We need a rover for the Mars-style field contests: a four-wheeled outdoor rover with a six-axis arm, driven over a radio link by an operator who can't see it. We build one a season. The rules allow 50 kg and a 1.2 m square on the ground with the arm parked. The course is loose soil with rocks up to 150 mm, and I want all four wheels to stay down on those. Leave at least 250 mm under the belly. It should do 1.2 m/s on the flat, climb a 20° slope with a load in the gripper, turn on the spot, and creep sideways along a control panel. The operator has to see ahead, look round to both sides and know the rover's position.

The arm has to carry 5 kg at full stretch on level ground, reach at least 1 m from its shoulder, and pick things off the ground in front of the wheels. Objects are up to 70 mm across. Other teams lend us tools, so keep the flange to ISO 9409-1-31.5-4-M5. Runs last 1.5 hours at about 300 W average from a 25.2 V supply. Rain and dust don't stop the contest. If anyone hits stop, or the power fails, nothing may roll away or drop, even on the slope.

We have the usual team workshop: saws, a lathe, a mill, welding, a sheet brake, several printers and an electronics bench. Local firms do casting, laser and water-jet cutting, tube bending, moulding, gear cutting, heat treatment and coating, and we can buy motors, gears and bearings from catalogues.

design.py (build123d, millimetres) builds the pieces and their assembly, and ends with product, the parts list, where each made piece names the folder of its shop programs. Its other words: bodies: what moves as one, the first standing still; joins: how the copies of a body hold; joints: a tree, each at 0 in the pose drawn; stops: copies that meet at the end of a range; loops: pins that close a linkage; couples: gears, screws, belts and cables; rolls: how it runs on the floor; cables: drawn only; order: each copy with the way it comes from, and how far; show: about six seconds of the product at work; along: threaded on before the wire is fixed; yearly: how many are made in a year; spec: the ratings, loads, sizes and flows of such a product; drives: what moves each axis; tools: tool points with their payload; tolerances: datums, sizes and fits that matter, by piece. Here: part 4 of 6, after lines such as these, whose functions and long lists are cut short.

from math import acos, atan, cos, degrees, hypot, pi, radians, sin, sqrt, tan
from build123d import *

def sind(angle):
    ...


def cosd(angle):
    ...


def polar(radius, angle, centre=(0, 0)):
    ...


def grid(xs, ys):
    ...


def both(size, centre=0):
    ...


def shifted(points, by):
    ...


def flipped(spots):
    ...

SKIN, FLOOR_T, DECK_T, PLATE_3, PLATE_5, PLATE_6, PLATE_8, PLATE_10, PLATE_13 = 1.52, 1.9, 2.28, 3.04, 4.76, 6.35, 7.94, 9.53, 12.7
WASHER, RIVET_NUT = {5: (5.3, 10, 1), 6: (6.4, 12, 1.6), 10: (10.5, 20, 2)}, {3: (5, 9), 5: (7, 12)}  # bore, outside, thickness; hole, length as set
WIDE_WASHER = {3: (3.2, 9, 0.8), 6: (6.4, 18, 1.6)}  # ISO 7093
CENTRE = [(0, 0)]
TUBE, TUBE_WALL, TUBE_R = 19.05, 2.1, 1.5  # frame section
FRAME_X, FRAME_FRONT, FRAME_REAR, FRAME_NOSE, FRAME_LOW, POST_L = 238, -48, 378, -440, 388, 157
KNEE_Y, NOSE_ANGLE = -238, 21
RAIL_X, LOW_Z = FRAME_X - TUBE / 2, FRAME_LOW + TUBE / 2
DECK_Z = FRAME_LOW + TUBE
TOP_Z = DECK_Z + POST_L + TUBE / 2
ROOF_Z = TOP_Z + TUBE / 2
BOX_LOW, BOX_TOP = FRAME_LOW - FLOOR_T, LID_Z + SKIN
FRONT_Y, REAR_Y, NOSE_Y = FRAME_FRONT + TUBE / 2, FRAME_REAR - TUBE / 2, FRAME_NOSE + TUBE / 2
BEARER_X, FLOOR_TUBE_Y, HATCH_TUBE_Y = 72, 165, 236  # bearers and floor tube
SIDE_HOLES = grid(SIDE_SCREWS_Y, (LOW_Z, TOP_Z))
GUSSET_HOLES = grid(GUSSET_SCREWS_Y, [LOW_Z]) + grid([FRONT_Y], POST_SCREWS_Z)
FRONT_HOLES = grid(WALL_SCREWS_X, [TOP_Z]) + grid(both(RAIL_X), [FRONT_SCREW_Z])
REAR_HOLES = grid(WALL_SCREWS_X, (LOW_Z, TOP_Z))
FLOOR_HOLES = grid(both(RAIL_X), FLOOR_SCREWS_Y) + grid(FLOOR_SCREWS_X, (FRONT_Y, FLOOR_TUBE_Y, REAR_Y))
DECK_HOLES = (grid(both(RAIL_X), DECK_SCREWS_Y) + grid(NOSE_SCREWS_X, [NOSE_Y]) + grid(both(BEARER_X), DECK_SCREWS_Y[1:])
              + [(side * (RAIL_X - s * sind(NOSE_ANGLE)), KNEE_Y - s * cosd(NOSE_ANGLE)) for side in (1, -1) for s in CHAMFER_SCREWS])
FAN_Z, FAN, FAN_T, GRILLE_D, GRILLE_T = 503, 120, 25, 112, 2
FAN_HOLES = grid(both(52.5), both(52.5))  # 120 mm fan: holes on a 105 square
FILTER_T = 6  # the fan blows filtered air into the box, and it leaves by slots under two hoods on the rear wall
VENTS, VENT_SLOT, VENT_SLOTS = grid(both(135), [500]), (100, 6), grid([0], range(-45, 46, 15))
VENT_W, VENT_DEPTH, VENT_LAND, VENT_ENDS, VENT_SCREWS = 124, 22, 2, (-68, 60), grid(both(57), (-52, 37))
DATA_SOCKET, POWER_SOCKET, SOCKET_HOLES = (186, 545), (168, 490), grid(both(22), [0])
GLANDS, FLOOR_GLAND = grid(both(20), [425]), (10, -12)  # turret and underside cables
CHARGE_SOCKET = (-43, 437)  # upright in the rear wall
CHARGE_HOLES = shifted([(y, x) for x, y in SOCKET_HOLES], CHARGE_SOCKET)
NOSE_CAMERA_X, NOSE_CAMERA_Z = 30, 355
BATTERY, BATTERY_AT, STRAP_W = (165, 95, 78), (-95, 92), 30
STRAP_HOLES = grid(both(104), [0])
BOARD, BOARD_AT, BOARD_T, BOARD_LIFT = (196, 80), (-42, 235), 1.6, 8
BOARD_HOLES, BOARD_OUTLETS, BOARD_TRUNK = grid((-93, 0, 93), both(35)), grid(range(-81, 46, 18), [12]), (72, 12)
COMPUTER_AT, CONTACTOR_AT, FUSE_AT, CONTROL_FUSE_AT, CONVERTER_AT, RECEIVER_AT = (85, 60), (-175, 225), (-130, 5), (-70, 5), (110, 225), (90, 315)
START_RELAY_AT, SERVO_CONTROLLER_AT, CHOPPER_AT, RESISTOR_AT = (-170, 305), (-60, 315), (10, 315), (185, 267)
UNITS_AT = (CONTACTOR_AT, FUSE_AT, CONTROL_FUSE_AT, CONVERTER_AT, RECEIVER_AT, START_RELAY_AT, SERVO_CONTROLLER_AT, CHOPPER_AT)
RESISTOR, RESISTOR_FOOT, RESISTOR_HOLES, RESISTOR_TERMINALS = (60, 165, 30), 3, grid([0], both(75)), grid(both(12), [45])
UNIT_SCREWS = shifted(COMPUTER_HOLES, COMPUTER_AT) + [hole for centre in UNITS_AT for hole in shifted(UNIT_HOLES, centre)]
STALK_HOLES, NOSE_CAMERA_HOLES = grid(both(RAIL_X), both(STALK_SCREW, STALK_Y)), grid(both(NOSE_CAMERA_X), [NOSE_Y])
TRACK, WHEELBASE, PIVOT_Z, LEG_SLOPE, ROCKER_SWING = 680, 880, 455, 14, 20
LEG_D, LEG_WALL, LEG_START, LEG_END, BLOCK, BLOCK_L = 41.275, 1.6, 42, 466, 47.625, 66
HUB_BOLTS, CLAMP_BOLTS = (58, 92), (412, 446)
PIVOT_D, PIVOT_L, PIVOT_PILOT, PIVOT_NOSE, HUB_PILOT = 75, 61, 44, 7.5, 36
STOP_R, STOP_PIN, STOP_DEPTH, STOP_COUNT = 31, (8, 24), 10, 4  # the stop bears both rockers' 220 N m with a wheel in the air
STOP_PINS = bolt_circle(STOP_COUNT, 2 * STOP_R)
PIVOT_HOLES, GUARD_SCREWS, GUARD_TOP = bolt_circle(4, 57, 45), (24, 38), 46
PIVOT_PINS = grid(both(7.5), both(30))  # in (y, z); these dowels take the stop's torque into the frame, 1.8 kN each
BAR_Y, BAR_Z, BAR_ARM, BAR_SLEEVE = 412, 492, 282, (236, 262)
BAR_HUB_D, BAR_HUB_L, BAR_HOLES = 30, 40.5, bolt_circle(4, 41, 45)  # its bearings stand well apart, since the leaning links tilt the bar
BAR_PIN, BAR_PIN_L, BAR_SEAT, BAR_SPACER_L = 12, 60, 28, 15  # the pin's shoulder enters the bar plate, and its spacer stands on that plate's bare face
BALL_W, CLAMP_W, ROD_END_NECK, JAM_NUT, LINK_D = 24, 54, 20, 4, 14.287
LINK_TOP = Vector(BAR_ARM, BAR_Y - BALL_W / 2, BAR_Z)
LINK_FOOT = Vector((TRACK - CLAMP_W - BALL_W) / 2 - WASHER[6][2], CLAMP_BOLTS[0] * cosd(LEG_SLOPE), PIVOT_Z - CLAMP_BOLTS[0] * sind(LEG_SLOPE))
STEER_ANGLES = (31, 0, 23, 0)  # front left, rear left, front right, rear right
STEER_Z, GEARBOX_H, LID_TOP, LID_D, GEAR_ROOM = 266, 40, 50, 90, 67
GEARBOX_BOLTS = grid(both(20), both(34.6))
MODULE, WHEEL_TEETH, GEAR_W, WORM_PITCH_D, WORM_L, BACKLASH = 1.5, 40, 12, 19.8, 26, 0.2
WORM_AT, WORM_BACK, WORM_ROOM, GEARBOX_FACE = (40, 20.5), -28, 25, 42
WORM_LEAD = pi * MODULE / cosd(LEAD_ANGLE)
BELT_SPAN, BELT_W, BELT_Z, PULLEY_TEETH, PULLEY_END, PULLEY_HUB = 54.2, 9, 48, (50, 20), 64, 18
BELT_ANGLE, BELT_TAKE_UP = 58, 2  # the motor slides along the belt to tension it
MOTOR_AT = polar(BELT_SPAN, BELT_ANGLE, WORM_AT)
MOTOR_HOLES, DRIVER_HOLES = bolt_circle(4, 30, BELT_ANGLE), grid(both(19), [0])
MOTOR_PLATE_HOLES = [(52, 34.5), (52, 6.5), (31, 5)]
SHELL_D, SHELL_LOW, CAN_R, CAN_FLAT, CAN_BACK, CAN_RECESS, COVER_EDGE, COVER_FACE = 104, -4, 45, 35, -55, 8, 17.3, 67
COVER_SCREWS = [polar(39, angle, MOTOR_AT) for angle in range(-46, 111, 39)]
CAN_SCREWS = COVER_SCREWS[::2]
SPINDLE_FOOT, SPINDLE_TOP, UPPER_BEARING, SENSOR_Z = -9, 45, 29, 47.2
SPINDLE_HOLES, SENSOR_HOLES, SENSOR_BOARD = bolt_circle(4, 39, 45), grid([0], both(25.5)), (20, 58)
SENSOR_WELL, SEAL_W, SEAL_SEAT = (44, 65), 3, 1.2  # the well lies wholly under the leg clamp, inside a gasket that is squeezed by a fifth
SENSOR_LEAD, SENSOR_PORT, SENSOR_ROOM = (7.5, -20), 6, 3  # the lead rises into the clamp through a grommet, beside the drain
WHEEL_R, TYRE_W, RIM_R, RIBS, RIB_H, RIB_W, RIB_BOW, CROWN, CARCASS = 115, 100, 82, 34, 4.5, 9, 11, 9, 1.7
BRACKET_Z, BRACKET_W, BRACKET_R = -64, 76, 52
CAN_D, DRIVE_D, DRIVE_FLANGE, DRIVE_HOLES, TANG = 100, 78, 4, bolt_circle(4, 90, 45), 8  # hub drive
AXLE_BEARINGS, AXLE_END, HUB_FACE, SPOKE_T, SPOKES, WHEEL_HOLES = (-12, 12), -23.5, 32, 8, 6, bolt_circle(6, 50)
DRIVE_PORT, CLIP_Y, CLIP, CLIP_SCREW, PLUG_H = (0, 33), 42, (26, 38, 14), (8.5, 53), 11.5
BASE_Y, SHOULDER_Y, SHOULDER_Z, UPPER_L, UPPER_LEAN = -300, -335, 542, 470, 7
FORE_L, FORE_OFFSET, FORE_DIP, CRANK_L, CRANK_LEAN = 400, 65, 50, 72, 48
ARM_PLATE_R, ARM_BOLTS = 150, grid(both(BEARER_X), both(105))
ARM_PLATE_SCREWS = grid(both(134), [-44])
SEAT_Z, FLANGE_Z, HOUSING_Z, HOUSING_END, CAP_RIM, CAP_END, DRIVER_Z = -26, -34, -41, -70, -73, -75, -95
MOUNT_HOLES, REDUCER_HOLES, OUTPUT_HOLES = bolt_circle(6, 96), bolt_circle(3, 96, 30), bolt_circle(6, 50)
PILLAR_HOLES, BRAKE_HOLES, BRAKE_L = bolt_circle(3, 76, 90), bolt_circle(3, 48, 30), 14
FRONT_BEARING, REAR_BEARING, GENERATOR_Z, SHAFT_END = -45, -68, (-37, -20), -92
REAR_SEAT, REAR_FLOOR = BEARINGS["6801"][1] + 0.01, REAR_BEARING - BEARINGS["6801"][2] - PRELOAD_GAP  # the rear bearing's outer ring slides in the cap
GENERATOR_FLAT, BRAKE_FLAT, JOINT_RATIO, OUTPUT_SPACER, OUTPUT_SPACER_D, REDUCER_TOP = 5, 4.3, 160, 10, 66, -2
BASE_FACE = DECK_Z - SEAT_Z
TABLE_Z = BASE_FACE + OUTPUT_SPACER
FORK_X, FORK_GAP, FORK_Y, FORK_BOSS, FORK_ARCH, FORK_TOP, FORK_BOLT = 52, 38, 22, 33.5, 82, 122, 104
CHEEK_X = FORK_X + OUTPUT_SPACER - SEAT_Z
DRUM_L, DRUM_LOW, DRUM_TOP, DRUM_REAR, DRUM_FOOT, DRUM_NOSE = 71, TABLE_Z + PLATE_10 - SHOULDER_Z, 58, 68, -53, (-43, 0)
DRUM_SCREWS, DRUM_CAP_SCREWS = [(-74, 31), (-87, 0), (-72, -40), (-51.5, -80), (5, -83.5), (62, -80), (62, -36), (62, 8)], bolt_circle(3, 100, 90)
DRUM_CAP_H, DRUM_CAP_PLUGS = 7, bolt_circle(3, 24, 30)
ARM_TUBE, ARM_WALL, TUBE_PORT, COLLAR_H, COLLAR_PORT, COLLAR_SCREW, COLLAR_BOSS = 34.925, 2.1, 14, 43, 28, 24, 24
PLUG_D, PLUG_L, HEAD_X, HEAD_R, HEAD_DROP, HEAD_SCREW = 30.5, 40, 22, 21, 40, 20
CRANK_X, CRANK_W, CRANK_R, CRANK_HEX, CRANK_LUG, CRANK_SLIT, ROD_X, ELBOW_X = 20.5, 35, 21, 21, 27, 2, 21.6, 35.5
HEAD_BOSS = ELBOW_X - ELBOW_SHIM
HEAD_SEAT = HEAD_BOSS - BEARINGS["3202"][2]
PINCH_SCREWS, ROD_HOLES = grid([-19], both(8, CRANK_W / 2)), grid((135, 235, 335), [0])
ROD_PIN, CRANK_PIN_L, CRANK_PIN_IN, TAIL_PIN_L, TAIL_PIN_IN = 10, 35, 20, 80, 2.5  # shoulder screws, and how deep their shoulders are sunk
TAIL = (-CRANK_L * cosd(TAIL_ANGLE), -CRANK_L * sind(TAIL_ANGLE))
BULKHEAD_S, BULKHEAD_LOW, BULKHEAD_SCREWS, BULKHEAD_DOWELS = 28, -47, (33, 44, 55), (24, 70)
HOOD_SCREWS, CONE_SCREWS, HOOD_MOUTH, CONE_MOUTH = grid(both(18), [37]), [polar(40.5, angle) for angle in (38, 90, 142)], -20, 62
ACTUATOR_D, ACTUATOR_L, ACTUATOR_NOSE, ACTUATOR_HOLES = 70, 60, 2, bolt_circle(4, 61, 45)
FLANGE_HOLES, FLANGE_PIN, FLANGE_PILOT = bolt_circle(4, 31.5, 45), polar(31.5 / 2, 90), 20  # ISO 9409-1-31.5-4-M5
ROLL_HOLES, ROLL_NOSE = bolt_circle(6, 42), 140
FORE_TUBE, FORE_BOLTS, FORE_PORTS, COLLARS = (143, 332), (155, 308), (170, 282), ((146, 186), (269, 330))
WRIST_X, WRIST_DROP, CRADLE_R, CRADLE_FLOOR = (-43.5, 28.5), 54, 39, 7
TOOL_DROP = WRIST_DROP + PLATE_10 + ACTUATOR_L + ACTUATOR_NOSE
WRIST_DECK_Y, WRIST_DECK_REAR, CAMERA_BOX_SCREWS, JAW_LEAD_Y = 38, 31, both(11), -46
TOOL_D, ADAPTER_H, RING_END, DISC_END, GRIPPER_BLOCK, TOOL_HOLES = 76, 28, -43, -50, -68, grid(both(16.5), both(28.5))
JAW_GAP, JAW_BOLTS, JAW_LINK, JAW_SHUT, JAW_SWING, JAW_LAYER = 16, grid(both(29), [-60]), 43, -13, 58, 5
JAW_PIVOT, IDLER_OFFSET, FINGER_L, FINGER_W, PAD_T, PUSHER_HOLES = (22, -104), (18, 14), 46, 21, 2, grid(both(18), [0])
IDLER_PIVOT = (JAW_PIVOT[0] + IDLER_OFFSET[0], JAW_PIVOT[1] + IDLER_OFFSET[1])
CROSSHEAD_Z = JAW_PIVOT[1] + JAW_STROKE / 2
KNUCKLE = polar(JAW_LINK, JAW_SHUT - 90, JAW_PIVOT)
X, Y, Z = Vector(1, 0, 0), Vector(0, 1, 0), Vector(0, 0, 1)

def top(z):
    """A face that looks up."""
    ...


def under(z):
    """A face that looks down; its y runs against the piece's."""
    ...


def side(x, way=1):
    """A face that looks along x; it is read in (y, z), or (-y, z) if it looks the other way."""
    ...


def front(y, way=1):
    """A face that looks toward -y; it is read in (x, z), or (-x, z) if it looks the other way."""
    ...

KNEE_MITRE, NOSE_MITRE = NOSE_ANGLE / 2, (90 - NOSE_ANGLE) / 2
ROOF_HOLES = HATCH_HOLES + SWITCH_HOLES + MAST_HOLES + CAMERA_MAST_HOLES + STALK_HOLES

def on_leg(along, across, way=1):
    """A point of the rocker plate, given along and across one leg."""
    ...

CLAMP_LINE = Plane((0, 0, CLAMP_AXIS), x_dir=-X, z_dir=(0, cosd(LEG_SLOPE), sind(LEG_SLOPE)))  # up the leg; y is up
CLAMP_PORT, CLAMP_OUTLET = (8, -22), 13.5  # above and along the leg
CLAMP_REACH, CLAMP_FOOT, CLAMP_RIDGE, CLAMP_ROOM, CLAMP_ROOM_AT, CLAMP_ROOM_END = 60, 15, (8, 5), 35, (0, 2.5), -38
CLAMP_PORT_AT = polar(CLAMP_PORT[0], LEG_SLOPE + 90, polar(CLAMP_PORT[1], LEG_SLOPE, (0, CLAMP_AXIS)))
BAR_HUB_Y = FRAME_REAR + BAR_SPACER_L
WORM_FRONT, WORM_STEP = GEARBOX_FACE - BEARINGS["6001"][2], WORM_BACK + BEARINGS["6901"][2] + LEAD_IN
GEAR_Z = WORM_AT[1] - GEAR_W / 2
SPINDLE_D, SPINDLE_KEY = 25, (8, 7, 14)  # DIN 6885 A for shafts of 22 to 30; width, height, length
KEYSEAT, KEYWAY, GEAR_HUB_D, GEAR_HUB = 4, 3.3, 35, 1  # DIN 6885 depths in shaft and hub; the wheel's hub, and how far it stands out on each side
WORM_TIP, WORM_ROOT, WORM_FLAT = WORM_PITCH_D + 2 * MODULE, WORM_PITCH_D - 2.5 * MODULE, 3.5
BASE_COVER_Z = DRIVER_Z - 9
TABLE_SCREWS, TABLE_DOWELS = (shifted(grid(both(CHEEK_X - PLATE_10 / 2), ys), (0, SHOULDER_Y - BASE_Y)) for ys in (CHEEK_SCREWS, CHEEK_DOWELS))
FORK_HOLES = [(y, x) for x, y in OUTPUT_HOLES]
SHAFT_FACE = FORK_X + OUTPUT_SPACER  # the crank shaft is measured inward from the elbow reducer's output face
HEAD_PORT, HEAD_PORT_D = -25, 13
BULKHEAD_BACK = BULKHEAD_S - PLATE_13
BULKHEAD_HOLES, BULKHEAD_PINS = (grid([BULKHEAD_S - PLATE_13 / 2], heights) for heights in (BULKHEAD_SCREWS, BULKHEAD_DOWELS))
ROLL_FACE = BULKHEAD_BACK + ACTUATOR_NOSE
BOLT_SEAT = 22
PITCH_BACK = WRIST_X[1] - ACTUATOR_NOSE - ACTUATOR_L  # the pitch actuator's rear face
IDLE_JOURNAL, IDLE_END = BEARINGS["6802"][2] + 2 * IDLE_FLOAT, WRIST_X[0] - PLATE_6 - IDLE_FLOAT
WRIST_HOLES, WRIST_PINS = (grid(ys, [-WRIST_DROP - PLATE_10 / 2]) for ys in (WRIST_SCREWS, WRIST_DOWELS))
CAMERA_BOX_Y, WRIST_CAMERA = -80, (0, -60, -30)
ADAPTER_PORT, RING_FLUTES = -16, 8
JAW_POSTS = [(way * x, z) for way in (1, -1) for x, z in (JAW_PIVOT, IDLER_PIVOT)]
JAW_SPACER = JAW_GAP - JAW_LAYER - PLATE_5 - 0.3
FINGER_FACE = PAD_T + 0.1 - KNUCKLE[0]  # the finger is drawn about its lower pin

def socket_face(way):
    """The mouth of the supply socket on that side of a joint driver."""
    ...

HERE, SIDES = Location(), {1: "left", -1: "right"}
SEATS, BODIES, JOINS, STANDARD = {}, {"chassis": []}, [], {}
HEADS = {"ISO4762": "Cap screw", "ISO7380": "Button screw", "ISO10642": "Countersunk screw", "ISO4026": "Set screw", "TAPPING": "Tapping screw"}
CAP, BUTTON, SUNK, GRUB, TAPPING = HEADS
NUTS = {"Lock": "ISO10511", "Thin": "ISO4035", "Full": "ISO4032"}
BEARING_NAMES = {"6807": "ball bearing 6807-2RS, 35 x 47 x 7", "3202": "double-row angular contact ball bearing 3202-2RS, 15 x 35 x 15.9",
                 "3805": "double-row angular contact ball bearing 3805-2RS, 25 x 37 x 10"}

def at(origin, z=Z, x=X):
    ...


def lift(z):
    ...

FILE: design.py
def on(face, spots):
    return [face.location * Pos(*spot) for spot in spots]


def point(frame, *local):
    return [round(v, 3) for v in (frame * Pos(*local)).position]


def heading(frame, way=Z):
    return [round(v, 5) for v in ((frame * Pos(way)).position - frame.position)]


class Stage:
    """A sub-assembly. Places and ways are given in its own frame."""

    def __init__(self, name, body, frame=HERE):
        self.name, self.body, self.frame, self.steps = name, body, frame, []

    def seat(self, piece, places, body=None):
        seats, copies = SEATS.setdefault(piece, []), []
        for place in places if isinstance(places, list) else [places]:
            seats.append(self.frame * place)
            copies.append(f"{piece}-{len(seats)}")
        BODIES.setdefault(body or self.body, []).extend(copies)
        return copies

    def step(self, copies, way, travel):
        """way: where the copies come from, a list of straight moves outward, or how they are fitted in place."""
        if isinstance(way, str):
            self.steps.append({"put": copies, "in_place": way})
        elif isinstance(way, list):
            self.steps.append({"put": copies, "path": [heading(self.frame, move) for move in way]})
        else:
            self.steps.append({"put": copies, "from": heading(self.frame, way.normalized()), "travel": travel} if self.steps else {"put": copies})

    def put(self, piece, places=HERE, way=Z, travel=80, body=None, **joins):
        copies = self.seat(piece, places, body)
        self.step(copies, way, travel)
        for kind, others in joins.items():
            JOINS.extend([copy, other, kind] for copy in copies for other in ([others] if isinstance(others, str) else others))
        return copies if isinstance(places, list) else copies[0]

    def unit(self, parts, way=Z, travel=80):
        """The parts (piece, place, body) of one bought unit."""
        copies = [self.seat(*part)[0] for part in parts]
        self.step(copies, way, travel)
        return copies

    def bearing(self, name, place, inner_body, way, travel, seat=None):
        """seat: what the outer ring is pressed into, unless it slides."""
        for ring in ("outer", "inner"):
            STANDARD[f"Bearing {name} {ring} ring"] = BEARING_NAMES.get(name, f"BEARING {name}")
        outer, inner = self.unit([(f"Bearing {name} outer ring", place, None), (f"Bearing {name} inner ring", place, inner_body)], way, travel)
        if seat:
            JOINS.append([outer, seat, "press"])
        return inner

    def screws(self, standard, d, length, face, spots, body=None, travel=None, locked=True):
        """The rover shakes, so every machine screw without a lock nut has a nylon patch; liquid thread lock would crack the printed pieces."""
        size = f"{d}x{length}" if standard == TAPPING else f"M{d}x{length}"
        name = f"{HEADS[standard]} {size}" + (" with nylon patch" if locked and standard != TAPPING else "")
        STANDARD[name] = f"{standard} {size}"
        return self.put(name, on(face, spots), face.z_dir, travel or length + 2, body)

    def nuts(self, kind, d, face, spots):
        name = f"{kind} nut M{d}" + (" with thread lock" if kind == "Full" else "")
        STANDARD[name] = f"{NUTS[kind]} M{d}"
        return self.put(name, on(face, spots), face.z_dir, 2 * d + 4)

    def washers(self, d, face, spots):
        """Returns the face on top of them."""
        STANDARD[f"Washer M{d}"] = f"ISO7089 M{d}"
        self.put(f"Washer M{d}", on(face, spots), face.z_dir, 2 * d + 4)
        return face.offset(WASHER[d][2])

    def wide_washers(self, d, face, spots):
        self.put(f"Wide washer M{d}", on(face, spots), face.z_dir, 18)
        return face.offset(WIDE_WASHER[d][2])

    def bolts(self, standard, d, length, face, spots, grip, washers=False):
        back = Plane(face.offset(-grip).origin, x_dir=face.x_dir, z_dir=-face.z_dir)
        self.screws(standard, d, length, self.washers(d, face, spots) if washers else face, spots, locked=False)
        self.nuts("Lock", d, self.washers(d, back, flipped(spots)) if washers else back, flipped(spots))

    def take(self, other, way=Z, travel=150):
        self.steps.append({"group": other.name, "steps": other.steps})
        self.step([f"@{other.name}"], way, travel)


# ---------------------------------------------------------------- frame
rover = Stage("rover", "chassis")
nose = rover.put("Nose tube", Pos(0, NOSE_Y, LOW_Z))
chamfers = [rover.put("Chamfer tube", at((s * RAIL_X, KNEE_Y, LOW_Z), Z * s, (-s * sind(NOSE_ANGLE), -cosd(NOSE_ANGLE), 0)), weld=nose) for s in SIDES]
low_rails = [rover.put("Low rail", at((s * RAIL_X, 0, LOW_Z), Z * s, Y), weld=tube) for s, tube in zip(SIDES, chamfers)]
floor_tubes = rover.put("Floor tube", [Pos(0, y, LOW_Z) for y in (FRONT_Y, FLOOR_TUBE_Y)], weld=low_rails)
rear_tube = rover.put("Cross tube", Pos(0, REAR_Y, LOW_Z), weld=low_rails)
rover.put("Deck bearer", [at((x, 0, LOW_Z), Z, Y) for x in both(BEARER_X)], weld=[nose, floor_tubes[0]])
for s, tubes in zip(SIDES, zip(low_rails, chamfers)):
    knee = Pos(s * RAIL_X, KNEE_Y) * Rot(0, 0, s * (90 - KNEE_MITRE)) * Pos(0, TUBE / 2 / cosd(KNEE_MITRE))
    for z, way in ((FRAME_LOW, -Z), (DECK_Z - PLATE_5, Z)):
        rover.put("Knee plate", knee * lift(z), way, weld=tubes)
top_rails, pivot_plates = [], {}
for s, rail in zip(SIDES, low_rails):
    posts = rover.put("Post", [at((s * RAIL_X, y, DECK_Z), Y, Z) for y in (FRONT_Y, REAR_Y)], weld=rail)
    top_rails.append(rover.put("Top rail", at((s * RAIL_X, 0, TOP_Z), Z, Y), weld=posts))
    pivot_plates[s] = rover.put("Pivot plate", at((s * (FRAME_X - PLATE_6 / 2), 0, PIVOT_Z), X, Y) * lift(-PLATE_6 / 2), X * s, weld=[rail, posts[0], top_rails[-1]])
roof_tubes = rover.put("Cross tube", [Pos(0, y, TOP_Z) for y in (FRONT_Y, HATCH_TUBE_Y, REAR_Y)], weld=top_rails)
rover.put("Bar plate", Pos(0, 0, BAR_Z) * front(FRAME_REAR).location, Y, weld=[rear_tube, roof_tubes[-1]])


def frame_tube(centre):
    """The tube whose axis runs through this place; at a corner, the top rail."""
    tubes = {f"{piece}-{k}": (seat.inverse() * centre).position for piece in FRAME_TUBES for k, seat in enumerate(SEATS[piece], 1)}
    return min(tubes, key=lambda tube: round(hypot(tubes[tube].Y, tubes[tube].Z), 1))


# The welds are dressed flush where panels lie. The walls are too thin to tap, and take rivet nuts once the frame is coated
FRAME_TUBES = ("Top rail", "Nose tube", "Chamfer tube", "Low rail", "Floor tube", "Cross tube", "Deck bearer", "Post")
FRAME_THREADS = [(side(s * FRAME_X, s), [(s * y, z) for y, z in spots], d) for s in SIDES for spots, d in ((SIDE_HOLES, 3), (GUSSET_HOLES, 5))] + [
    (front(FRAME_REAR, -1), REAR_HOLES, 3), (front(FRAME_FRONT), FRONT_HOLES, 3), (top(DECK_Z), DECK_HOLES, 3), (under(FRAME_LOW), flipped(FLOOR_HOLES + NOSE_CAMERA_HOLES), 3),
    (top(ROOF_Z), ROOF_HOLES, 3)]
for face, spots, d in FRAME_THREADS:
    places = on(face, spots)
    JOINS += [[nut, frame_tube(place * lift(-TUBE / 2)), "stake"] for nut, place in zip(rover.put(f"Rivet nut M{d}", places, face.z_dir, 15), places)]

# ---------------------------------------------------------------- panels
for s in SIDES:
    wall = at((s * (FRAME_X + SKIN / 2), 0, 0), X, Y) * lift(-SKIN / 2)
    for piece, holes, d, length in (("Side panel", SIDE_HOLES, 3, 10), ("Gusset", GUSSET_HOLES, 5, 12)):
        rover.put(piece, wall, X * s)
        rover.screws(BUTTON, d, length, side(s * (FRAME_X + SKIN), s), [(s * y, z) for y, z in holes])
stern = Stage("rear wall", "chassis")
wall = stern.put("Rear panel", front(FRAME_REAR + SKIN).location)
stern.put("Vent hood", on(front(FRAME_REAR + SKIN, -1), VENTS), Y, 20, glue=wall)
stern.screws(TAPPING, 2.9, 9.5, front(FRAME_REAR), [hole for vent in VENTS for hole in shifted(VENT_SCREWS, vent)])
stern.put("Charge socket", at((CHARGE_SOCKET[0], FRAME_REAR, CHARGE_SOCKET[1]), Y, Z), -Y)
stern.screws(BUTTON, 3, 6, front(FRAME_REAR + SKIN, -1), [(-x, z) for x, z in CHARGE_HOLES])
rover.take(stern, Y, 80)
rover.screws(BUTTON, 3, 10, front(FRAME_REAR + SKIN, -1), REAR_HOLES)

fascia = Stage("front wall", "chassis", front(FRAME_FRONT).location)
fascia.put("Front panel")
fascia.put("Fan grille", Pos(0, FAN_Z, -GRILLE_T), -Z)
fascia.put("Fan filter", Pos(0, FAN_Z, -GRILLE_T), -Z)
fascia.put("Fan", Pos(0, FAN_Z, -GRILLE_T - FILTER_T), -Z)
fascia.bolts(BUTTON, 4, 45, top(SKIN), shifted(FAN_HOLES, (0, FAN_Z)), SKIN + GRILLE_T + FILTER_T + FAN_T)
fascia.put("Panel socket", on(top(0), [DATA_SOCKET, POWER_SOCKET]), -Z)
fascia.screws(BUTTON, 3, 6, top(SKIN), shifted(SOCKET_HOLES, POWER_SOCKET))

fascia.put("Socket hood", Pos(*DATA_SOCKET, SKIN))
fascia.screws(BUTTON, 3, 10, top(SKIN + 3), shifted(SOCKET_HOLES, DATA_SOCKET))
fascia.put("Cable gland", on(top(SKIN), GLANDS))
fascia.put("Gland nut", on(under(0), flipped(GLANDS)), -Z, 20)
rover.take(fascia, -Y)
rover.screws(BUTTON, 3, 10, front(FRAME_FRONT - SKIN), FRONT_HOLES)

rover.put("Deck", lift(DECK_Z), [Z * 3, -Y * 450])
rover.screws(BUTTON, 3, 10, top(DECK_Z + DECK_T), DECK_HOLES)
ARM_FOOT, ARM_PLATE_TOP = Plane((0, BASE_Y, 0)), DECK_Z + DECK_T + PLATE_5
rover.put("Arm plate", Pos(0, BASE_Y, DECK_Z + DECK_T))
rover.screws(CAP, 6, 40, ARM_FOOT.offset(ARM_PLATE_TOP), ARM_BOLTS, locked=False)
rover.put("Crush sleeve", on(ARM_FOOT.offset(FRAME_LOW), ARM_BOLTS), -Z, 35)
under_bolts = flipped(shifted(ARM_BOLTS, (0, BASE_Y)))
rover.nuts("Lock", 6, rover.wide_washers(6, under(FRAME_LOW), under_bolts), under_bolts)
rover.bolts(CAP, 6, 16, ARM_FOOT.offset(ARM_PLATE_TOP), ARM_PLATE_SCREWS, PLATE_5 + DECK_T)

NOSE_CAMERA = at((0, NOSE_Y - 38, NOSE_CAMERA_Z), -Y)
eye = Stage("nose camera", "chassis", NOSE_CAMERA)
eye.put("Nose camera housing")
eye.put("Depth camera")
eye.screws(CAP, 3, 8, under(-30), grid(both(22.5), [0]))
rover.take(eye, -Z)
rover.screws(CAP, 3, 14, under(FRAME_LOW - 5), flipped(NOSE_CAMERA_HOLES))

# ---------------------------------------------------------------- rockers and differential
CORNERS = [(s, e) for s in SIDES for e in (-1, 1)]
CORNER_NAMES = {(s, e): f"{'front' if e < 0 else 'rear'} {SIDES[s]}" for s, e in CORNERS}
PIVOTS = {s: at((s * (FRAME_X + SKIN), 0, PIVOT_Z), X * s, Z) for s in SIDES}
LEGS = {(s, e): at((s * TRACK / 2, 0, PIVOT_Z), (0, e * cosd(LEG_SLOPE), -sind(LEG_SLOPE))) for s, e in CORNERS}
UNITS = {(s, e): Pos(s * TRACK / 2, e * WHEELBASE / 2, STEER_Z) * Rot(0, 0, 90 - 90 * s) for s, e in CORNERS}
CLAMPS = {(s, e): Pos(s * TRACK / 2, e * WHEELBASE / 2, STEER_Z + LID_TOP) * Rot(0, 0, 90 + 90 * e) for s, e in CORNERS}
KNUCKLES = {corner: UNITS[corner] * Rot(0, 0, angle) for corner, angle in zip(CORNERS, STEER_ANGLES)}
WHEELS = {corner: KNUCKLES[corner] * at((0, 0, WHEEL_R - STEER_Z), X, Y) for corner in CORNERS}
GEARS = {corner: UNITS[corner] * front(0).location for corner in CORNERS}
ROCKER_HALF = BLOCK / 2 + PLATE_8

for s, hand in SIDES.items():
    rocker = f"{hand} rocker"
    pivot = Stage(f"{hand} pivot", "chassis", PIVOTS[s])
    housing = pivot.put("Pivot housing")
    pivot.bearing("6805", lift(-PIVOT_NOSE), rocker, -Z, 20, housing)
    pivot.bearing("6005", lift(PIVOT_L - 12), rocker, Z, 20, housing)
    journal = Stage(f"{hand} pivot shaft", rocker, PIVOTS[s])
    shaft = journal.put("Pivot shaft")
    journal.put("Stop pin", on(top(PIVOT_L - STOP_DEPTH + 1), STOP_PINS), -Z, 30, press=shaft)
    pivot.take(journal, Z, 90)
    pivot.put("Circlip 25", lift(-PIVOT_NOSE - 1.2), "opened", body=rocker)
    pivot.put("Pivot guard", HERE, X)
    pivot.screws(BUTTON, 4, 25, side(GUARD_TOP), grid([0], GUARD_SCREWS))
    rover.take(pivot, X * s, 30)
    rover.screws(CAP, 5, 16, side(s * (FRAME_X - PLATE_6), -s), shifted(PIVOT_HOLES, (0, PIVOT_Z)), travel=120)
    # Side panel and housing are left bare where they are clamped; the dowel holes are reamed through plate and housing together
    rover.put("Dowel 6x16", on(side(s * (FRAME_X - PLATE_6), s), shifted(PIVOT_PINS, (0, PIVOT_Z))), -X * s, 120, press=[pivot_plates[s], housing])
    inner, outer = (at((s * TRACK / 2 + w * BLOCK / 2, 0, PIVOT_Z), X * w, Y * w) for w in (-s, s))
    rover.body = rocker
    rover.put("Rocker plate", inner, X * s, 30)
    rover.screws(CAP, 5, 14, side(s * (TRACK - BLOCK) / 2, s), shifted(PIVOT_HOLES, (0, PIVOT_Z)))
    for e in (-1, 1):
        leg = Stage(f"{CORNER_NAMES[s, e]} leg", rocker, LEGS[s, e])
        tube = leg.put("Leg")
        leg.put("Leg block", lift(LEG_START), -Z, glue=tube)
        leg.put("Leg bush", lift(LEG_START) * Rot(0, 0, 90 + 90 * e), -Z, 20, glue=tube)
        shoe = Stage(f"{CORNER_NAMES[s, e]} leg clamp", rocker, CLAMPS[s, e])
        clamp = shoe.put("Leg clamp")
        shoe.put("Sensor grommet", on(under(SENSOR_ROOM), flipped([SENSOR_LEAD])), -Z, 20, press=clamp)
        shoe.put("Lead grommet", on(CLAMP_LINE.offset(CLAMP_ROOM_END), [(0, CLAMP_OUTLET)]), CLAMP_LINE.z_dir, 110, press=clamp)
        for piece, way in (("Lead grommet", -s * e), ("Blanking plug", s * e)):  # the leads leave by the outboard port
            shoe.put(piece, on(side(way * CLAMP_W / 2, way), [(way * CLAMP_PORT_AT[0], CLAMP_PORT_AT[1])]), X * way, 10, press=clamp)
        JOINS.append([clamp, tube, "glue"])
        leg.take(shoe, Z, 100)
        for bolt in CLAMP_BOLTS:
            if (e, bolt) != (1, CLAMP_BOLTS[0]):
                leg.bolts(CAP, 6, 65, side(s * CLAMP_W / 2, s), [(0, bolt)], CLAMP_W, washers=True)
        rover.take(leg, X * s, 100)
    rover.put("Rocker plate", outer, X * s, 30)
    hub_bolts = shifted([on_leg(bolt, 0, e) for bolt in HUB_BOLTS for e in (-1, 1)], (0, PIVOT_Z))
    rover.bolts(CAP, 6, 75, side(s * (TRACK / 2 + ROCKER_HALF), s), hub_bolts, 2 * ROCKER_HALF, washers=True)
    rover.body = "chassis"

BAR_HUB = at((0, BAR_HUB_Y, BAR_Z), Y)
bar = Stage("differential", "differential bar", BAR_HUB)
hub = bar.put("Bar hub")
bar.bearing("6901", HERE, "chassis", -Z, 20, hub)
bar.put("Bearing spacer", lift(6), Z, 45, "chassis")
bar.bearing("6901", lift(BAR_HUB_L - 6), "chassis", Z, 20, hub)
beam = bar.put("Differential bar", lift(BAR_Y - BAR_HUB_Y), Z, 35)
bar.screws(CAP, 4, 16, top(BAR_Y + PLATE_10 - BAR_HUB_Y), BAR_HOLES)
for s in SIDES:
    bar.put("Bar sleeve", at((s * BAR_SLEEVE[0], 0, BAR_Y + PLATE_10 / 2 - BAR_HUB_Y), X * s, Y), X * s, glue=beam)
bar.put("Shoulder screw 12x60", lift(BAR_HUB_L), Z, 85, "chassis")
bar.put("Bar spacer", lift(-BAR_SPACER_L), -Z, 40, "chassis")
rover.take(bar, Y, 40)
rover.nuts("Full", 10, rover.washers(10, front(FRAME_REAR - PLATE_6), [(0, BAR_Z)]), [(0, BAR_Z)])

LINK_ENDS = {s: [Vector(s * end.X, end.Y, end.Z) for end in (LINK_FOOT, LINK_TOP)] for s in SIDES}
for s, hand in SIDES.items():
    foot, head = LINK_ENDS[s]
    along = (head - foot).normalized()
    link = Stage(f"{hand} link", f"{hand} link")
    link.put("Differential link", at(foot + along * (ROD_END_NECK + JAM_NUT), along, along.cross(Y)))
    for centre, outward, bolt, body in ((foot, -along, X, f"{hand} rocker"), (head, along, Y, "differential bar")):
        across = bolt - outward * bolt.dot(outward)
        end = Stage(f"{hand} rod end on {body}", link.body)
        end.unit([("Rod end", at(centre, outward, across), None), ("Rod end ball", at(centre, bolt, bolt.cross(Z)), body)])
        end.nuts("Thin", 8, Plane(centre - outward * ROD_END_NECK, x_dir=across, z_dir=-outward), CENTRE)
        end.steps[-1]["travel"] = 25
        link.take(end, outward, 25)
    rover.take(link, [-Y * 3 - X * s * 3, Z * 20, -Y * 8, Z * 200])
    rover.screws(CAP, 6, 35, front(BAR_Y - BALL_W), [(head.X, head.Z)], "differential bar")
    rover.body = f"{hand} rocker"
    bolt, inboard = [(s * foot.Y, foot.Z)], side(s * (TRACK - CLAMP_W) / 2, -s)
    rover.put("Washer M6", on(inboard, [(-s * foot.Y, foot.Z)]), -Y, 60)  # spreads the thrust of the ball's narrow sleeve
    rover.screws(CAP, 6, 90, rover.washers(6, side(s * (TRACK + CLAMP_W) / 2, s), bolt), bolt, locked=False)
    rover.nuts("Lock", 6, inboard.offset(WASHER[6][2] + BALL_W), [(-s * foot.Y, foot.Z)])
    rover.body = "chassis"

# ---------------------------------------------------------------- steering units and wheels
for corner, angle in zip(CORNERS, STEER_ANGLES):
    name, rocker, turn, gears = CORNER_NAMES[corner], f"{SIDES[corner[0]]} rocker", Rot(0, 0, angle), front(0).location
    knuckle, wheel, worm_body, rotor = (f"{name} {part}" for part in ("knuckle", "wheel", "worm", "steering rotor"))
    worm_at, motor_at = Pos(*WORM_AT) * Rot(0, 0, 180 + WHEEL_TEETH * angle), Pos(*MOTOR_AT)
    steer = Stage(f"{name} steering", rocker, UNITS[corner])
    gearbox = steer.put("Steering block")
    steer.bearing("6005", HERE, knuckle, -Z, 20, gearbox)
    spindle = steer.put("Steering spindle", turn, -Z, 70, knuckle)
    steer.put("Spindle spacer", lift(12), Z, 50, knuckle)
    steer.put("Key 8x7x14", turn * at((SPINDLE_D / 2 - KEYSEAT, 0, WORM_AT[1]), X, Y), [Vector(*polar(KEYSEAT + 0.2, angle)), Z * 50], body=knuckle, press=spindle)
    steer.bearing("6901", gears * Pos(*WORM_AT, WORM_BACK), worm_body, -Y, 90, gearbox)
    steer.put("Worm wheel", turn * lift(GEAR_Z), Z, 50, knuckle)
    steer.put("Spindle spacer", lift(GEAR_Z + GEAR_W + GEAR_HUB), Z, 30, knuckle)
    steer.put("Worm", gears * worm_at, -Y, 90, worm_body)
    steer.steps[-1].update(lead=WORM_LEAD, at=point(GEARS[corner], *WORM_AT, 0))
    steer.bearing("6001", gears * Pos(*WORM_AT, WORM_FRONT), worm_body, -Y, 40, gearbox)
    cap = Stage(f"{name} gearbox lid", rocker, UNITS[corner])
    lid = cap.put("Steering lid")
    cap.bearing("6004", lift(UPPER_BEARING), knuckle, Z, 30, lid)
    steer.take(cap, Z, 30)  # over a fill of gear grease
    steer.put("Circlip 20", turn * lift(UPPER_BEARING + 12), "opened", body=knuckle)
    steer.put("Encoder magnet", lift(SPINDLE_TOP - 3), Z, 20, knuckle, glue=spindle)
    steer.put("Angle board", UNITS[corner].inverse() * CLAMPS[corner] * lift(SENSOR_Z - LID_TOP), Z, 20)
    steer.screws(BUTTON, 3, 6, top(SENSOR_Z + BOARD_T), SENSOR_HOLES)
    steer.put("Sensor gasket", lift(LID_TOP - SEAL_SEAT), Z, 20)
    steer.put("Steering housing", HERE, Z, 70)
    drive = Stage(f"{name} steering motor", rocker, GEARS[corner])
    drive.put("Motor plate", lift(GEARBOX_FACE))
    drive.unit([("Steering motor", motor_at, None), ("Steering motor shaft", motor_at, rotor)], -Z, 40)
    drive.screws(BUTTON, 3, 8, top(GEARBOX_FACE + PLATE_3), shifted(MOTOR_HOLES, MOTOR_AT))
    drive.put("Steering driver", motor_at, -Z, 20)
    drive.screws(BUTTON, 3, 6, under(-3 - BOARD_T), flipped(shifted(DRIVER_HOLES, MOTOR_AT)))
    steer.take(drive, -Y, 70)
    steer.frame = GEARS[corner]
    steer.screws(SUNK, 3, 8, top(GEARBOX_FACE + PLATE_3), MOTOR_PLATE_HOLES)
    belt = Stage(f"{name} belt drive", rocker, GEARS[corner])
    belt.put("Worm pulley", worm_at, body=worm_body)
    belt.put("Steering belt", HERE, "wound")  # looped over the loose pulley
    belt.put("Motor pulley", motor_at, [Vector(*polar(-20, BELT_ANGLE)), Z * 20], body=rotor)
    steer.take(belt, Z, 30)
    for place, body, flat, length in ((worm_at, worm_body, WORM_FLAT, 4), (motor_at, rotor, 2, 5)):
        steer.screws(GRUB, 3, length, Plane(place * side(flat + length).location), [(0, PULLEY_END - 3)], body)
    steer.put("Belt cover", HERE, Z, 40)
    steer.screws(TAPPING, 2.9, 32, top(COVER_FACE), COVER_SCREWS)
    steer.put("End plate", lift(CAN_BACK + CAN_RECESS - SKIN), -Z, 20)
    steer.screws(TAPPING, 2.9, 9.5, under(CAN_BACK + CAN_RECESS - SKIN), flipped(CAN_SCREWS))
    rover.take(steer, -Z, 130)
    rover.screws(CAP, 5, 55, Plane(UNITS[corner] * under(6).location), GEARBOX_BOLTS, rocker)

    bracket = Stage(f"{name} bracket", knuckle, WHEELS[corner])
    plate = bracket.put("Bracket side", lift(BRACKET_Z - PLATE_10))
    bracket.put("Bracket top", WHEELS[corner].inverse() * KNUCKLES[corner] * lift(SPINDLE_FOOT - PLATE_10), Y, weld=plate)
    bracket.put("Cable clip", lift(BRACKET_Z - PLATE_10), -Z, 20)
    bracket.screws(CAP, 4, 20, under(BRACKET_Z - PLATE_10 - CLIP[2]), flipped([CLIP_SCREW]))
    rover.take(bracket, -Z, 30)
    rover.screws(CAP, 5, 16, Plane(KNUCKLES[corner] * under(SPINDLE_FOOT - PLATE_10).location), SPINDLE_HOLES, knuckle)
    hub = Stage(f"{name} hub", knuckle, WHEELS[corner])
    can = hub.put("Motor can")
    hub.bearing("6804", lift(AXLE_BEARINGS[0]), wheel, -Z, 60, can)
    hub.bearing("6804", lift(AXLE_BEARINGS[1]), wheel, Z, 20, can)
    hub.put("Shaft seal", lift(AXLE_BEARINGS[1] + 8), Z, 20, press=can)
    hub.put("Axle", HERE, Z, 60, wheel)
    hub.put("Circlip 20", lift(AXLE_BEARINGS[0] - 1.2), "opened", body=wheel)
    hub.unit([("Hub drive", HERE, None), ("Hub drive output", HERE, wheel)], -Z, 60)
    outward = Vector(heading(WHEELS[corner]))
    rover.take(hub, outward, 130)
    rover.screws(CAP, 4, 20, Plane(WHEELS[corner] * under(BRACKET_Z - PLATE_10).location), DRIVE_HOLES, knuckle)
    tyre = Stage(f"{name} tyre", wheel, WHEELS[corner])
    foam = tyre.put("Tyre insert")
    carcass = tyre.put("Tyre", Rot(90 - 90 * corner[0], 0, 0), "poured", overmould=foam)  # all ribs bow the same way
    rim = tyre.put("Rim", HERE, Z, 110, glue=carcass)  # the glue is run in under each bead once it sits against its flange
    tyre.put("Wheel sleeve", on(top(HUB_FACE), WHEEL_HOLES), Z, 15, glue=rim)
    rover.take(tyre, outward, 130)
    rover.put("Wheel plate", WHEELS[corner] * lift(HUB_FACE + SPOKE_T), outward, 20, wheel)
    rover.screws(CAP, 5, 20, Plane(WHEELS[corner] * lift(HUB_FACE + SPOKE_T + PLATE_3)), WHEEL_HOLES, wheel)

# ---------------------------------------------------------------- arm
BASE, SHOULDER = Pos(0, BASE_Y, BASE_FACE), Pos(0, SHOULDER_Y, SHOULDER_Z)
UPPER, CRANK = SHOULDER * Rot(-UPPER_LEAN, 0, 0), SHOULDER * Rot(-CRANK_LEAN, 0, 0)
FORE = Pos(point(UPPER, 0, 0, UPPER_L)) * Rot(90 + FORE_DIP, 0, 0)
ROLL = FORE * Pos(0, FORE_OFFSET, 0)
WRIST = Pos(point(ROLL, 0, 0, FORE_L))
TOOL = WRIST * lift(-TOOL_DROP)
MODULES = {"base": BASE, "shoulder": SHOULDER * at((-SHAFT_FACE, 0, 0), X, Y), "elbow": SHOULDER * at((SHAFT_FACE, 0, 0), -X, Y)}
ROD = Pos(point(CRANK, ROD_X, 0, CRANK_L)) * Rot(-UPPER_LEAN, 0, 0) * at((0, 0, 0), X, Z)


def joint_module(name, body, driven, output):
    """Motor, brake, encoder, driver and reducer of one joint; output is the frame of what it turns."""
    frame, rotor = MODULES[name], f"{name} rotor"
    module = Stage(f"{name} module", body, frame)
    housing = module.put("Joint housing")
    module.bearing("6802", lift(FRONT_BEARING), rotor, -Z, 40, housing)
    module.put("Stator", HERE, -Z, 40, glue=housing)
    spinner = Stage(rotor, rotor, frame)
    shaft = spinner.put("Rotor shaft")
    spinner.put("Rotor", HERE, -Z, 50, glue=shaft)
    spinner.put("Encoder magnet", lift(SHAFT_END), -Z, 10, glue=shaft)
    spinner.body = body
    JOINS.append([spinner.bearing("6801", lift(REAR_BEARING - 5), rotor, -Z, 30), shaft, "press"])
    module.take(spinner, -Z, 60)
    back = Stage(f"{name} motor cap", body, frame)
    back.put("Joint cap")
    back.put("Wave washer", lift(REAR_FLOOR), Z, 15)  # the seat's grease keeps it there; it is drawn as a plain ring of its free height
    module.take(back, -Z, 40)
    module.unit([("Brake", HERE, None), ("Brake disc", HERE, rotor)], -Z, 30)
    module.screws(CAP, 3, 20, under(CAP_END - BRAKE_L), flipped(BRAKE_HOLES))
    module.put("Pillar", on(under(CAP_RIM), flipped(PILLAR_HOLES)), -Z, 30)
    module.put("Joint driver", HERE, -Z, 20)
    if name != "base":
        module.screws(BUTTON, 3, 6, under(DRIVER_Z - BOARD_T), flipped(PILLAR_HOLES))
    module.put("Wave generator", HERE, Z, 30, rotor)
    module.screws(CAP, 4, 10, top(GENERATOR_Z[1]), CENTRE, rotor)
    module.unit([("Reducer ring", HERE, None), ("Reducer output", frame.inverse() * output, driven)], Z, 40)
    module.screws(CAP, 4, 14, under(HOUSING_Z), flipped(REDUCER_HOLES))
    return module


rover.put("Base ring", Pos(0, BASE_Y, ARM_PLATE_TOP))
rover.take(joint_module("base", "chassis", "turret", BASE), -Z, 80)
rover.frame = BASE
rover.screws(CAP, 5, 30, under(HOUSING_Z), MOUNT_HOLES)
rover.put("Base cover", HERE, -Z, 70)
rover.screws(BUTTON, 3, 16, under(BASE_COVER_Z), flipped(PILLAR_HOLES))
rover.put("Driver plug", socket_face(1).location, Y, 20, press="Joint driver-1")
rover.put("V-ring", HERE, Z, 30, "turret", press=rover.put("Output spacer", HERE, Z, 30, "turret"))
rover.frame = HERE
table = Stage("turntable", "turret")
plate = table.put("Turntable", Pos(0, BASE_Y, TABLE_Z))
cheeks = table.put("Cheek", [SHOULDER * at((x, 0, 0), X, Y) for x in (-CHEEK_X, CHEEK_X - PLATE_10)])
underside = Plane(Pos(0, BASE_Y) * under(TABLE_Z).location)
table.screws(CAP, 5, 22, underside, flipped(TABLE_SCREWS))  # tightened with a setting bar through both bores; then the dowel holes are reamed
for cheek, dowels in zip(cheeks, (TABLE_DOWELS[:2], TABLE_DOWELS[2:])):
    table.put("Dowel 5x20", on(ARM_FOOT.offset(TABLE_Z), dowels), -Z, 25, press=[plate, cheek])
rover.take(table, Z, 30)
rover.screws(CAP, 6, 30, ARM_FOOT.offset(TABLE_Z + PLATE_10), OUTPUT_HOLES, "turret")

rover.frame, rover.body = SHOULDER, "turret"
SHOULDER_OUTPUT, ELBOW_OUTPUT = UPPER * at((-SHAFT_FACE, 0, 0), X, Z), CRANK * at((SHAFT_FACE, 0, 0), -X, Z)
rover.take(joint_module("shoulder", "turret", "upper arm", SHOULDER_OUTPUT), -X, 100)
rover.screws(CAP, 5, 22, side(HOUSING_Z - SHAFT_FACE, -1), MOUNT_HOLES)
rover.put("Output spacer", SHOULDER.inverse() * SHOULDER_OUTPUT, X, 20, "upper arm")

upper = Stage("upper arm", "upper arm", UPPER)
fork = upper.put("Shoulder fork")
upper.bearing("3805", at((FORK_X, 0, 0), -X, Y), "crank", X, 20, fork)
# The arm's tubes are bonded at both ends with structural epoxy, 3.3 MPa at the base's peak torque; their bolts and screws clock them and back the bond
tube = upper.put("Upper arm tube", HERE, Z, 60, glue=fork)
upper.bolts(CAP, 5, 55, front(-FORK_Y), [(0, FORK_BOLT)], 2 * FORK_Y, washers=True)
upper.put("Shoulder collar", lift(FORK_TOP), Z, 330)
upper.screws(TAPPING, 2.9, 9.5, front(-COLLAR_BOSS), [(0, FORK_TOP + COLLAR_SCREW)])
head = upper.put("Elbow head", lift(UPPER_L), Z, 60, glue=tube)
upper.put("Trunk grommet", on(front(HEAD_R, -1), [(0, UPPER_L + HEAD_PORT)]), Y, 15, press=head)
for s in SIDES:
    upper.screws(BUTTON, 5, 8, side(s * ARM_TUBE / 2, s), [(0, UPPER_L - HEAD_DROP - HEAD_SCREW)])
    upper.bearing("3202", at((s * HEAD_BOSS, 0, UPPER_L), -X * s, Y), "forearm", X * s, 20, head)
    if s > 0:
        upper.put("Elbow spacer", at((HEAD_SEAT, 0, UPPER_L), -X, Y), -X, 60, "forearm")
rover.take(upper, [X * 6, Z * 200])
rover.screws(CAP, 6, 35, Plane(SHOULDER.inverse() * UPPER * side(-FORK_GAP).location), FORK_HOLES, "upper arm")

CRANK_HUB = CRANK * at((CRANK_X, 0, 0), -X, Z)
rod = Stage("push rod", "push rod", ROD)
bar = rod.put("Push rod")
rod.put("Flanged bush", on(top(0), grid((0, UPPER_L), [0])), -Z, 10, press=bar)  # sold oversize, and drawn as fitted
rod.put("Flanged bush", on(under(PLATE_13), grid((0, UPPER_L), [0])), Z, 10, press=bar)
crank = rod.put("Elbow crank", ROD.inverse() * CRANK_HUB, -Z, 20, "crank")
rod.put("Shoulder screw 10x35", lift(CRANK_X - CRANK_PIN_IN + CRANK_PIN_L - ROD_X), Z, 55, "crank")
rover.take(rod, Y, 120)
module = joint_module("elbow", "turret", "crank", ELBOW_OUTPUT)
module.frame = ELBOW_OUTPUT
module.put("Crank shaft", HERE, Z, 20, "crank", clamp=crank)
module.screws(SUNK, 6, 20, top(OUTPUT_SPACER - 1.5), OUTPUT_HOLES, "crank")
rover.take(module, X, 150)
rover.screws(CAP, 5, 22, side(SHAFT_FACE - HOUSING_Z), MOUNT_HOLES)
rover.screws(CAP, 6, 35, Plane(SHOULDER.inverse() * CRANK_HUB * front(-CRANK_R).location), PINCH_SCREWS, "crank")
for s in SIDES:
    drum = at((s * (CHEEK_X + DRUM_L / 2), 0, 0), X, Y)
    socket = Plane(SHOULDER.inverse() * MODULES["elbow" if s > 0 else "shoulder"] * socket_face(s).location)
    rover.put("Driver plug", socket.location, [socket.z_dir * 20, X * s * 100], press=f"Joint driver-{3 if s > 0 else 2}")
    rover.put("Drum shell", drum * lift(-DRUM_L / 2), X * s, 100)
    rover.put("Drum plate", drum * lift(s * (DRUM_L + PLATE_3) / 2 - PLATE_3 / 2), X * s, 20)
    lid = side(s * (CHEEK_X + DRUM_L + PLATE_3), s)
    rover.screws(CAP, 4, 80, lid, [(s * y, z) for y, z in DRUM_SCREWS])
    rover.put("Drum cap", lid.location, X * s, 20)
    rover.screws(BUTTON, 3, 8, lid.offset(4), DRUM_CAP_SCREWS)
    rover.screws(CAP, 2, 5, lid.offset(DRUM_CAP_H), DRUM_CAP_PLUGS)

rover.frame, rover.body = FORE, "forearm"
rover.put("Elbow pin", at((0, 0, 0), X, Y), X, 90)
for s, hand in SIDES.items():
    rover.put("Elbow shim", at((s * HEAD_BOSS, 0, 0), X * s, Y), X * s, 30)
    rover.put(f"{hand.title()} elbow plate", at((s * (ELBOW_X + PLATE_6 / 2), 0, 0), -X, Z) * lift(-PLATE_6 / 2), X * s, 20)
    rover.screws(BUTTON, 6, 12, rover.wide_washers(6, side(s * (ELBOW_X + PLATE_6), s), CENTRE), CENTRE)
tail = at((-ELBOW_X, TAIL[1], TAIL[0]), X, Y)
rover.put("Rod spacer", tail, -Z, 60)
rover.put("Shoulder screw 10x80", tail * lift(TAIL_PIN_L - TAIL_PIN_IN), X, 100)  # borne in both plates
rover.nuts("Full", 8, side(-ELBOW_X - PLATE_6, -1), [(-TAIL[1], TAIL[0])])

fore = Stage("forearm drive", "forearm", ROLL)
bulkhead = fore.put("Elbow bulkhead", lift(BULKHEAD_BACK))
fore.unit([("Actuator", lift(ROLL_FACE), None), ("Actuator flange", lift(ROLL_FACE), "forearm tube")], -Z, 30)
spindle = fore.put("Roll spindle", HERE, Z, 30, "forearm tube")
fore.screws(CAP, 3, 12, top(ROLL_FACE + 6), ROLL_HOLES, "forearm tube")
# The support bearing is pressed into the loose housing, which stands on the anvil. Its inner ring then slides onto the spindle, wetted with a medium-strength
# retaining compound: it sets where the actuator's own bearing holds the spindle, and no press force passes through the actuator
support = Stage("roll support", "forearm", ROLL)
JOINS.append([support.bearing("6807", lift(ROLL_NOSE - 7), "forearm tube", Z, 20, support.put("Roll housing")), spindle, "glue"])
fore.take(support, Z, 170)
fore.screws(CAP, 4, 25, top(BULKHEAD_S + 5), ACTUATOR_HOLES)
rover.take(fore, Y, 120)
for s, hand in SIDES.items():  # the dowels carry the elbow's moment, in holes reamed through plate and bulkhead together
    cheek = side(s * (ELBOW_X + PLATE_6), s)
    rover.screws(SUNK, 4, 12, cheek, [(s * n, along) for along, n in BULKHEAD_HOLES])
    rover.put("Dowel 6x16", on(cheek.offset(-16), [(s * n, along) for along, n in BULKHEAD_PINS]), X * s, 20, press=[bulkhead, f"{hand.title()} elbow plate-1"])
rover.put("Elbow hood", HERE, [-Z * 12, Y * 130])
rover.frame = ROLL
rover.screws(CAP, 3, 14, under(BULKHEAD_BACK - 8), flipped(HOOD_SCREWS))
rover.put("Forearm cone", HERE, Z, 170)
rover.screws(CAP, 3, 14, top(BULKHEAD_S + 8), CONE_SCREWS)
rover.body = "forearm tube"
tube = rover.put("Forearm tube", HERE, Z, 50, glue=spindle)
rover.put("Forearm collar", HERE, Z, 200)
rover.bolts(CAP, 5, 55, side(BOLT_SEAT), [(0, FORE_BOLTS[0])], 2 * BOLT_SEAT, washers=True)
rover.put("Wrist collar", HERE, Z, 80)
rover.put("Wrist cradle", lift(FORE_L), Z, 60, glue=tube)
rover.bolts(CAP, 5, 55, side(BOLT_SEAT), [(0, FORE_BOLTS[1])], 2 * BOLT_SEAT, washers=True)
rover.frame = ROLL * lift(FORE_L)
PITCH_FACE = at((WRIST_X[1], 0, 0), X, Y)
rover.unit([("Actuator", PITCH_FACE, None), ("Actuator flange", rover.frame.inverse() * WRIST * PITCH_FACE, "wrist")], X, 80)
rover.screws(SUNK, 4, 14, side(PITCH_BACK - CRADLE_FLOOR, -1), ACTUATOR_HOLES)

rover.frame, rover.body = WRIST, "wrist"
drive_plate = rover.put("Wrist drive plate", PITCH_FACE, X, 20)
rover.put("Dowel 5x12", PITCH_FACE * Pos(*FLANGE_PIN, PLATE_6 - 12), X, 15, press=drive_plate)
rover.screws(SUNK, 5, 14, side(WRIST_X[1] + PLATE_6), FLANGE_HOLES)
deck_z, flange = -WRIST_DROP - PLATE_10, under(-TOOL_DROP).location
hand = Stage("tool drive", "wrist", WRIST)
wrist_deck = hand.put("Wrist deck", lift(deck_z))
hand.unit([("Actuator", flange, None), ("Actuator flange", flange, "tool")], -Z, 20)
hand.screws(CAP, 4, 16, top(-WRIST_DROP), ACTUATOR_HOLES)
box = hand.put("Wrist camera box", lift(deck_z), -Z, 90)
hand.screws(CAP, 3, 12, front(-WRIST_DECK_Y - 6), grid(CAMERA_BOX_SCREWS, [deck_z + PLATE_10 / 2]))
hand.put("Camera", lift(deck_z) * Pos(WRIST_CAMERA) * Rot(180, 0, 0), -Z, 40, glue=box)
rover.take(hand, -Z, 60)
rover.screws(BUTTON, 4, 14, side(WRIST_X[1] + PLATE_6), WRIST_HOLES)
idle = Stage("wrist idle plate", "wrist", WRIST * side(WRIST_X[0], -1).location)
idle_plate = idle.put("Wrist idle plate")
idle.bearing("6802", lift(PLATE_6 - 5), "forearm tube", Z, 15, idle_plate)
rover.take(idle, -X, 20)
rover.screws(BUTTON, 4, 14, side(WRIST_X[0] - PLATE_6, -1), WRIST_HOLES)
for x, way, plate in zip(WRIST_X, (-1, 1), (idle_plate, drive_plate)):  # pilot and bearing line the yoke up; then its dowel holes are reamed through plate and deck together
    rover.put("Dowel 5x16", on(side(x, way).offset(PLATE_6 - 16), WRIST_PINS), X * way, 20, press=[plate, wrist_deck])
rover.body = "forearm tube"
rover.screws(BUTTON, 6, 10, rover.wide_washers(6, side(IDLE_END, -1), CENTRE), CENTRE)

# ---------------------------------------------------------------- gripper
rover.frame, rover.body = TOOL, "tool"
adapter = rover.put("Tool adapter", HERE, -Z, 20)
rover.screws(CAP, 5, 12, under(-5), FLANGE_HOLES)

rover.put("Lead grommet", on(side(TOOL_D / 2), [(0, ADAPTER_PORT)]), X, 10, press=adapter)
grip = Stage("gripper drive", "tool", TOOL)
grip.put("Gripper ring")
_, crosshead = grip.unit([("Jaw actuator", HERE, None), ("Jaw rod", HERE, "crosshead")], -Z, 50)
grip.screws(CAP, 3, 8, under(RING_END - 3), PUSHER_HOLES)
grip.put("Gripper head", HERE, -Z, 70)
rover.take(grip, -Z, 40)
rover.screws(CAP, 4, 30, under(DISC_END), TOOL_HOLES)
JAWS = {s: TOOL * Rot(0, 0, 90 - 90 * s) * front(0).location for s in SIDES}
rover.put("Dowel 5x40", front(20).location * Pos(0, CROSSHEAD_Z), -Y, 50, "crosshead", glue=crosshead)  # retaining compound; the pin bears no end load
for s, hand in SIDES.items():
    jaw = Stage(f"{hand} jaw", "tool", JAWS[s])
    finger = jaw.put("Finger", Pos(*KNUCKLE), body=f"{hand} finger")
    jaw.put("Finger pad", Pos(*KNUCKLE) * at((FINGER_FACE, 19 - FINGER_L, 0), -X, Z), -X, 10, f"{hand} finger", glue=finger)
    for piece, pivot, pin, way in (("Jaw idler", IDLER_PIVOT, IDLER_OFFSET, Y), ("Jaw crank", JAW_PIVOT, (0, 0), -X)):
        jaw.put(piece, Pos(*pivot, JAW_LAYER), way, 40, f"{hand} {piece.lower()}")
        jaw.put("Dowel 4x30", Pos(*KNUCKLE) * Pos(*pin, -15), Z, 40, f"{hand} finger", glue=finger)
        jaw.put("Jaw post", Pos(*pivot), -Z, 30)
        jaw.put("Jaw spacer", Pos(*pivot, JAW_GAP - JAW_SPACER), Z, 15)
    rover.take(jaw, -Y * s, 60)
for s, y in ((1, -JAW_GAP), (-1, JAW_GAP)):
    rover.put("Gripper plate", front(y, s).location, [-Y * s * 4.5, -Z * 150])
    face = front(y - s * PLATE_3, s)
    rover.screws(BUTTON, 3, 8, rover.wide_washers(3, face, JAW_POSTS), JAW_POSTS)
rover.bolts(BUTTON, 4, 45, front(-JAW_GAP - PLATE_3), JAW_BOLTS, 2 * (JAW_GAP + PLATE_3))

# ---------------------------------------------------------------- electrics on the floor
rover.frame, rover.body = HERE, "chassis"
tray = Stage("floor", "chassis")
floor = tray.put("Floor", lift(BOX_LOW))
tray.put("Standoff", on(top(BOX_LOW), shifted(BOARD_HOLES, BOARD_AT)), -Z, 15, press=floor)
tray.put("Cable gland", on(under(BOX_LOW), flipped([FLOOR_GLAND])), -Z)
tray.put("Gland nut", on(top(FRAME_LOW), [FLOOR_GLAND]), Z, 20)
tray.put("Power board", Pos(*BOARD_AT, BOX_LOW + BOARD_LIFT))
tray.screws(BUTTON, 3, 6, top(BOX_LOW + BOARD_LIFT + BOARD_T), shifted(BOARD_HOLES, BOARD_AT))
for piece, centre in zip(("Computer", "Contactor", "Fuse holder", "Control fuse", "Converter", "Receiver", "Start relay", "Servo controller", "Brake chopper"), (COMPUTER_AT, *UNITS_AT)):
    tray.put(piece, Pos(*centre, FRAME_LOW))
tray.screws(BUTTON, 4, 8, under(BOX_LOW), flipped(UNIT_SCREWS))
tray.put("Braking resistor", Pos(*RESISTOR_AT, FRAME_LOW))  # the floor is its heat sink
tray.bolts(BUTTON, 4, 12, under(BOX_LOW), flipped(shifted(RESISTOR_HOLES, RESISTOR_AT)), FLOOR_T + RESISTOR_FOOT)
tray.put("Battery cradle", Pos(*BATTERY_AT, FRAME_LOW))
battery = tray.put("Battery", Pos(*BATTERY_AT, FRAME_LOW + 3))
tray.put("Battery pad", Pos(*BATTERY_AT, FRAME_LOW + 3 + BATTERY[2]), glue=battery)
tray.put("Battery strap", Pos(*BATTERY_AT, FRAME_LOW + 3), Z, 100)
tray.bolts(BUTTON, 4, 12, under(BOX_LOW), flipped(shifted(STRAP_HOLES, BATTERY_AT)), FLOOR_T + 3 + SKIN)
rover.take(tray, -Z, 120)
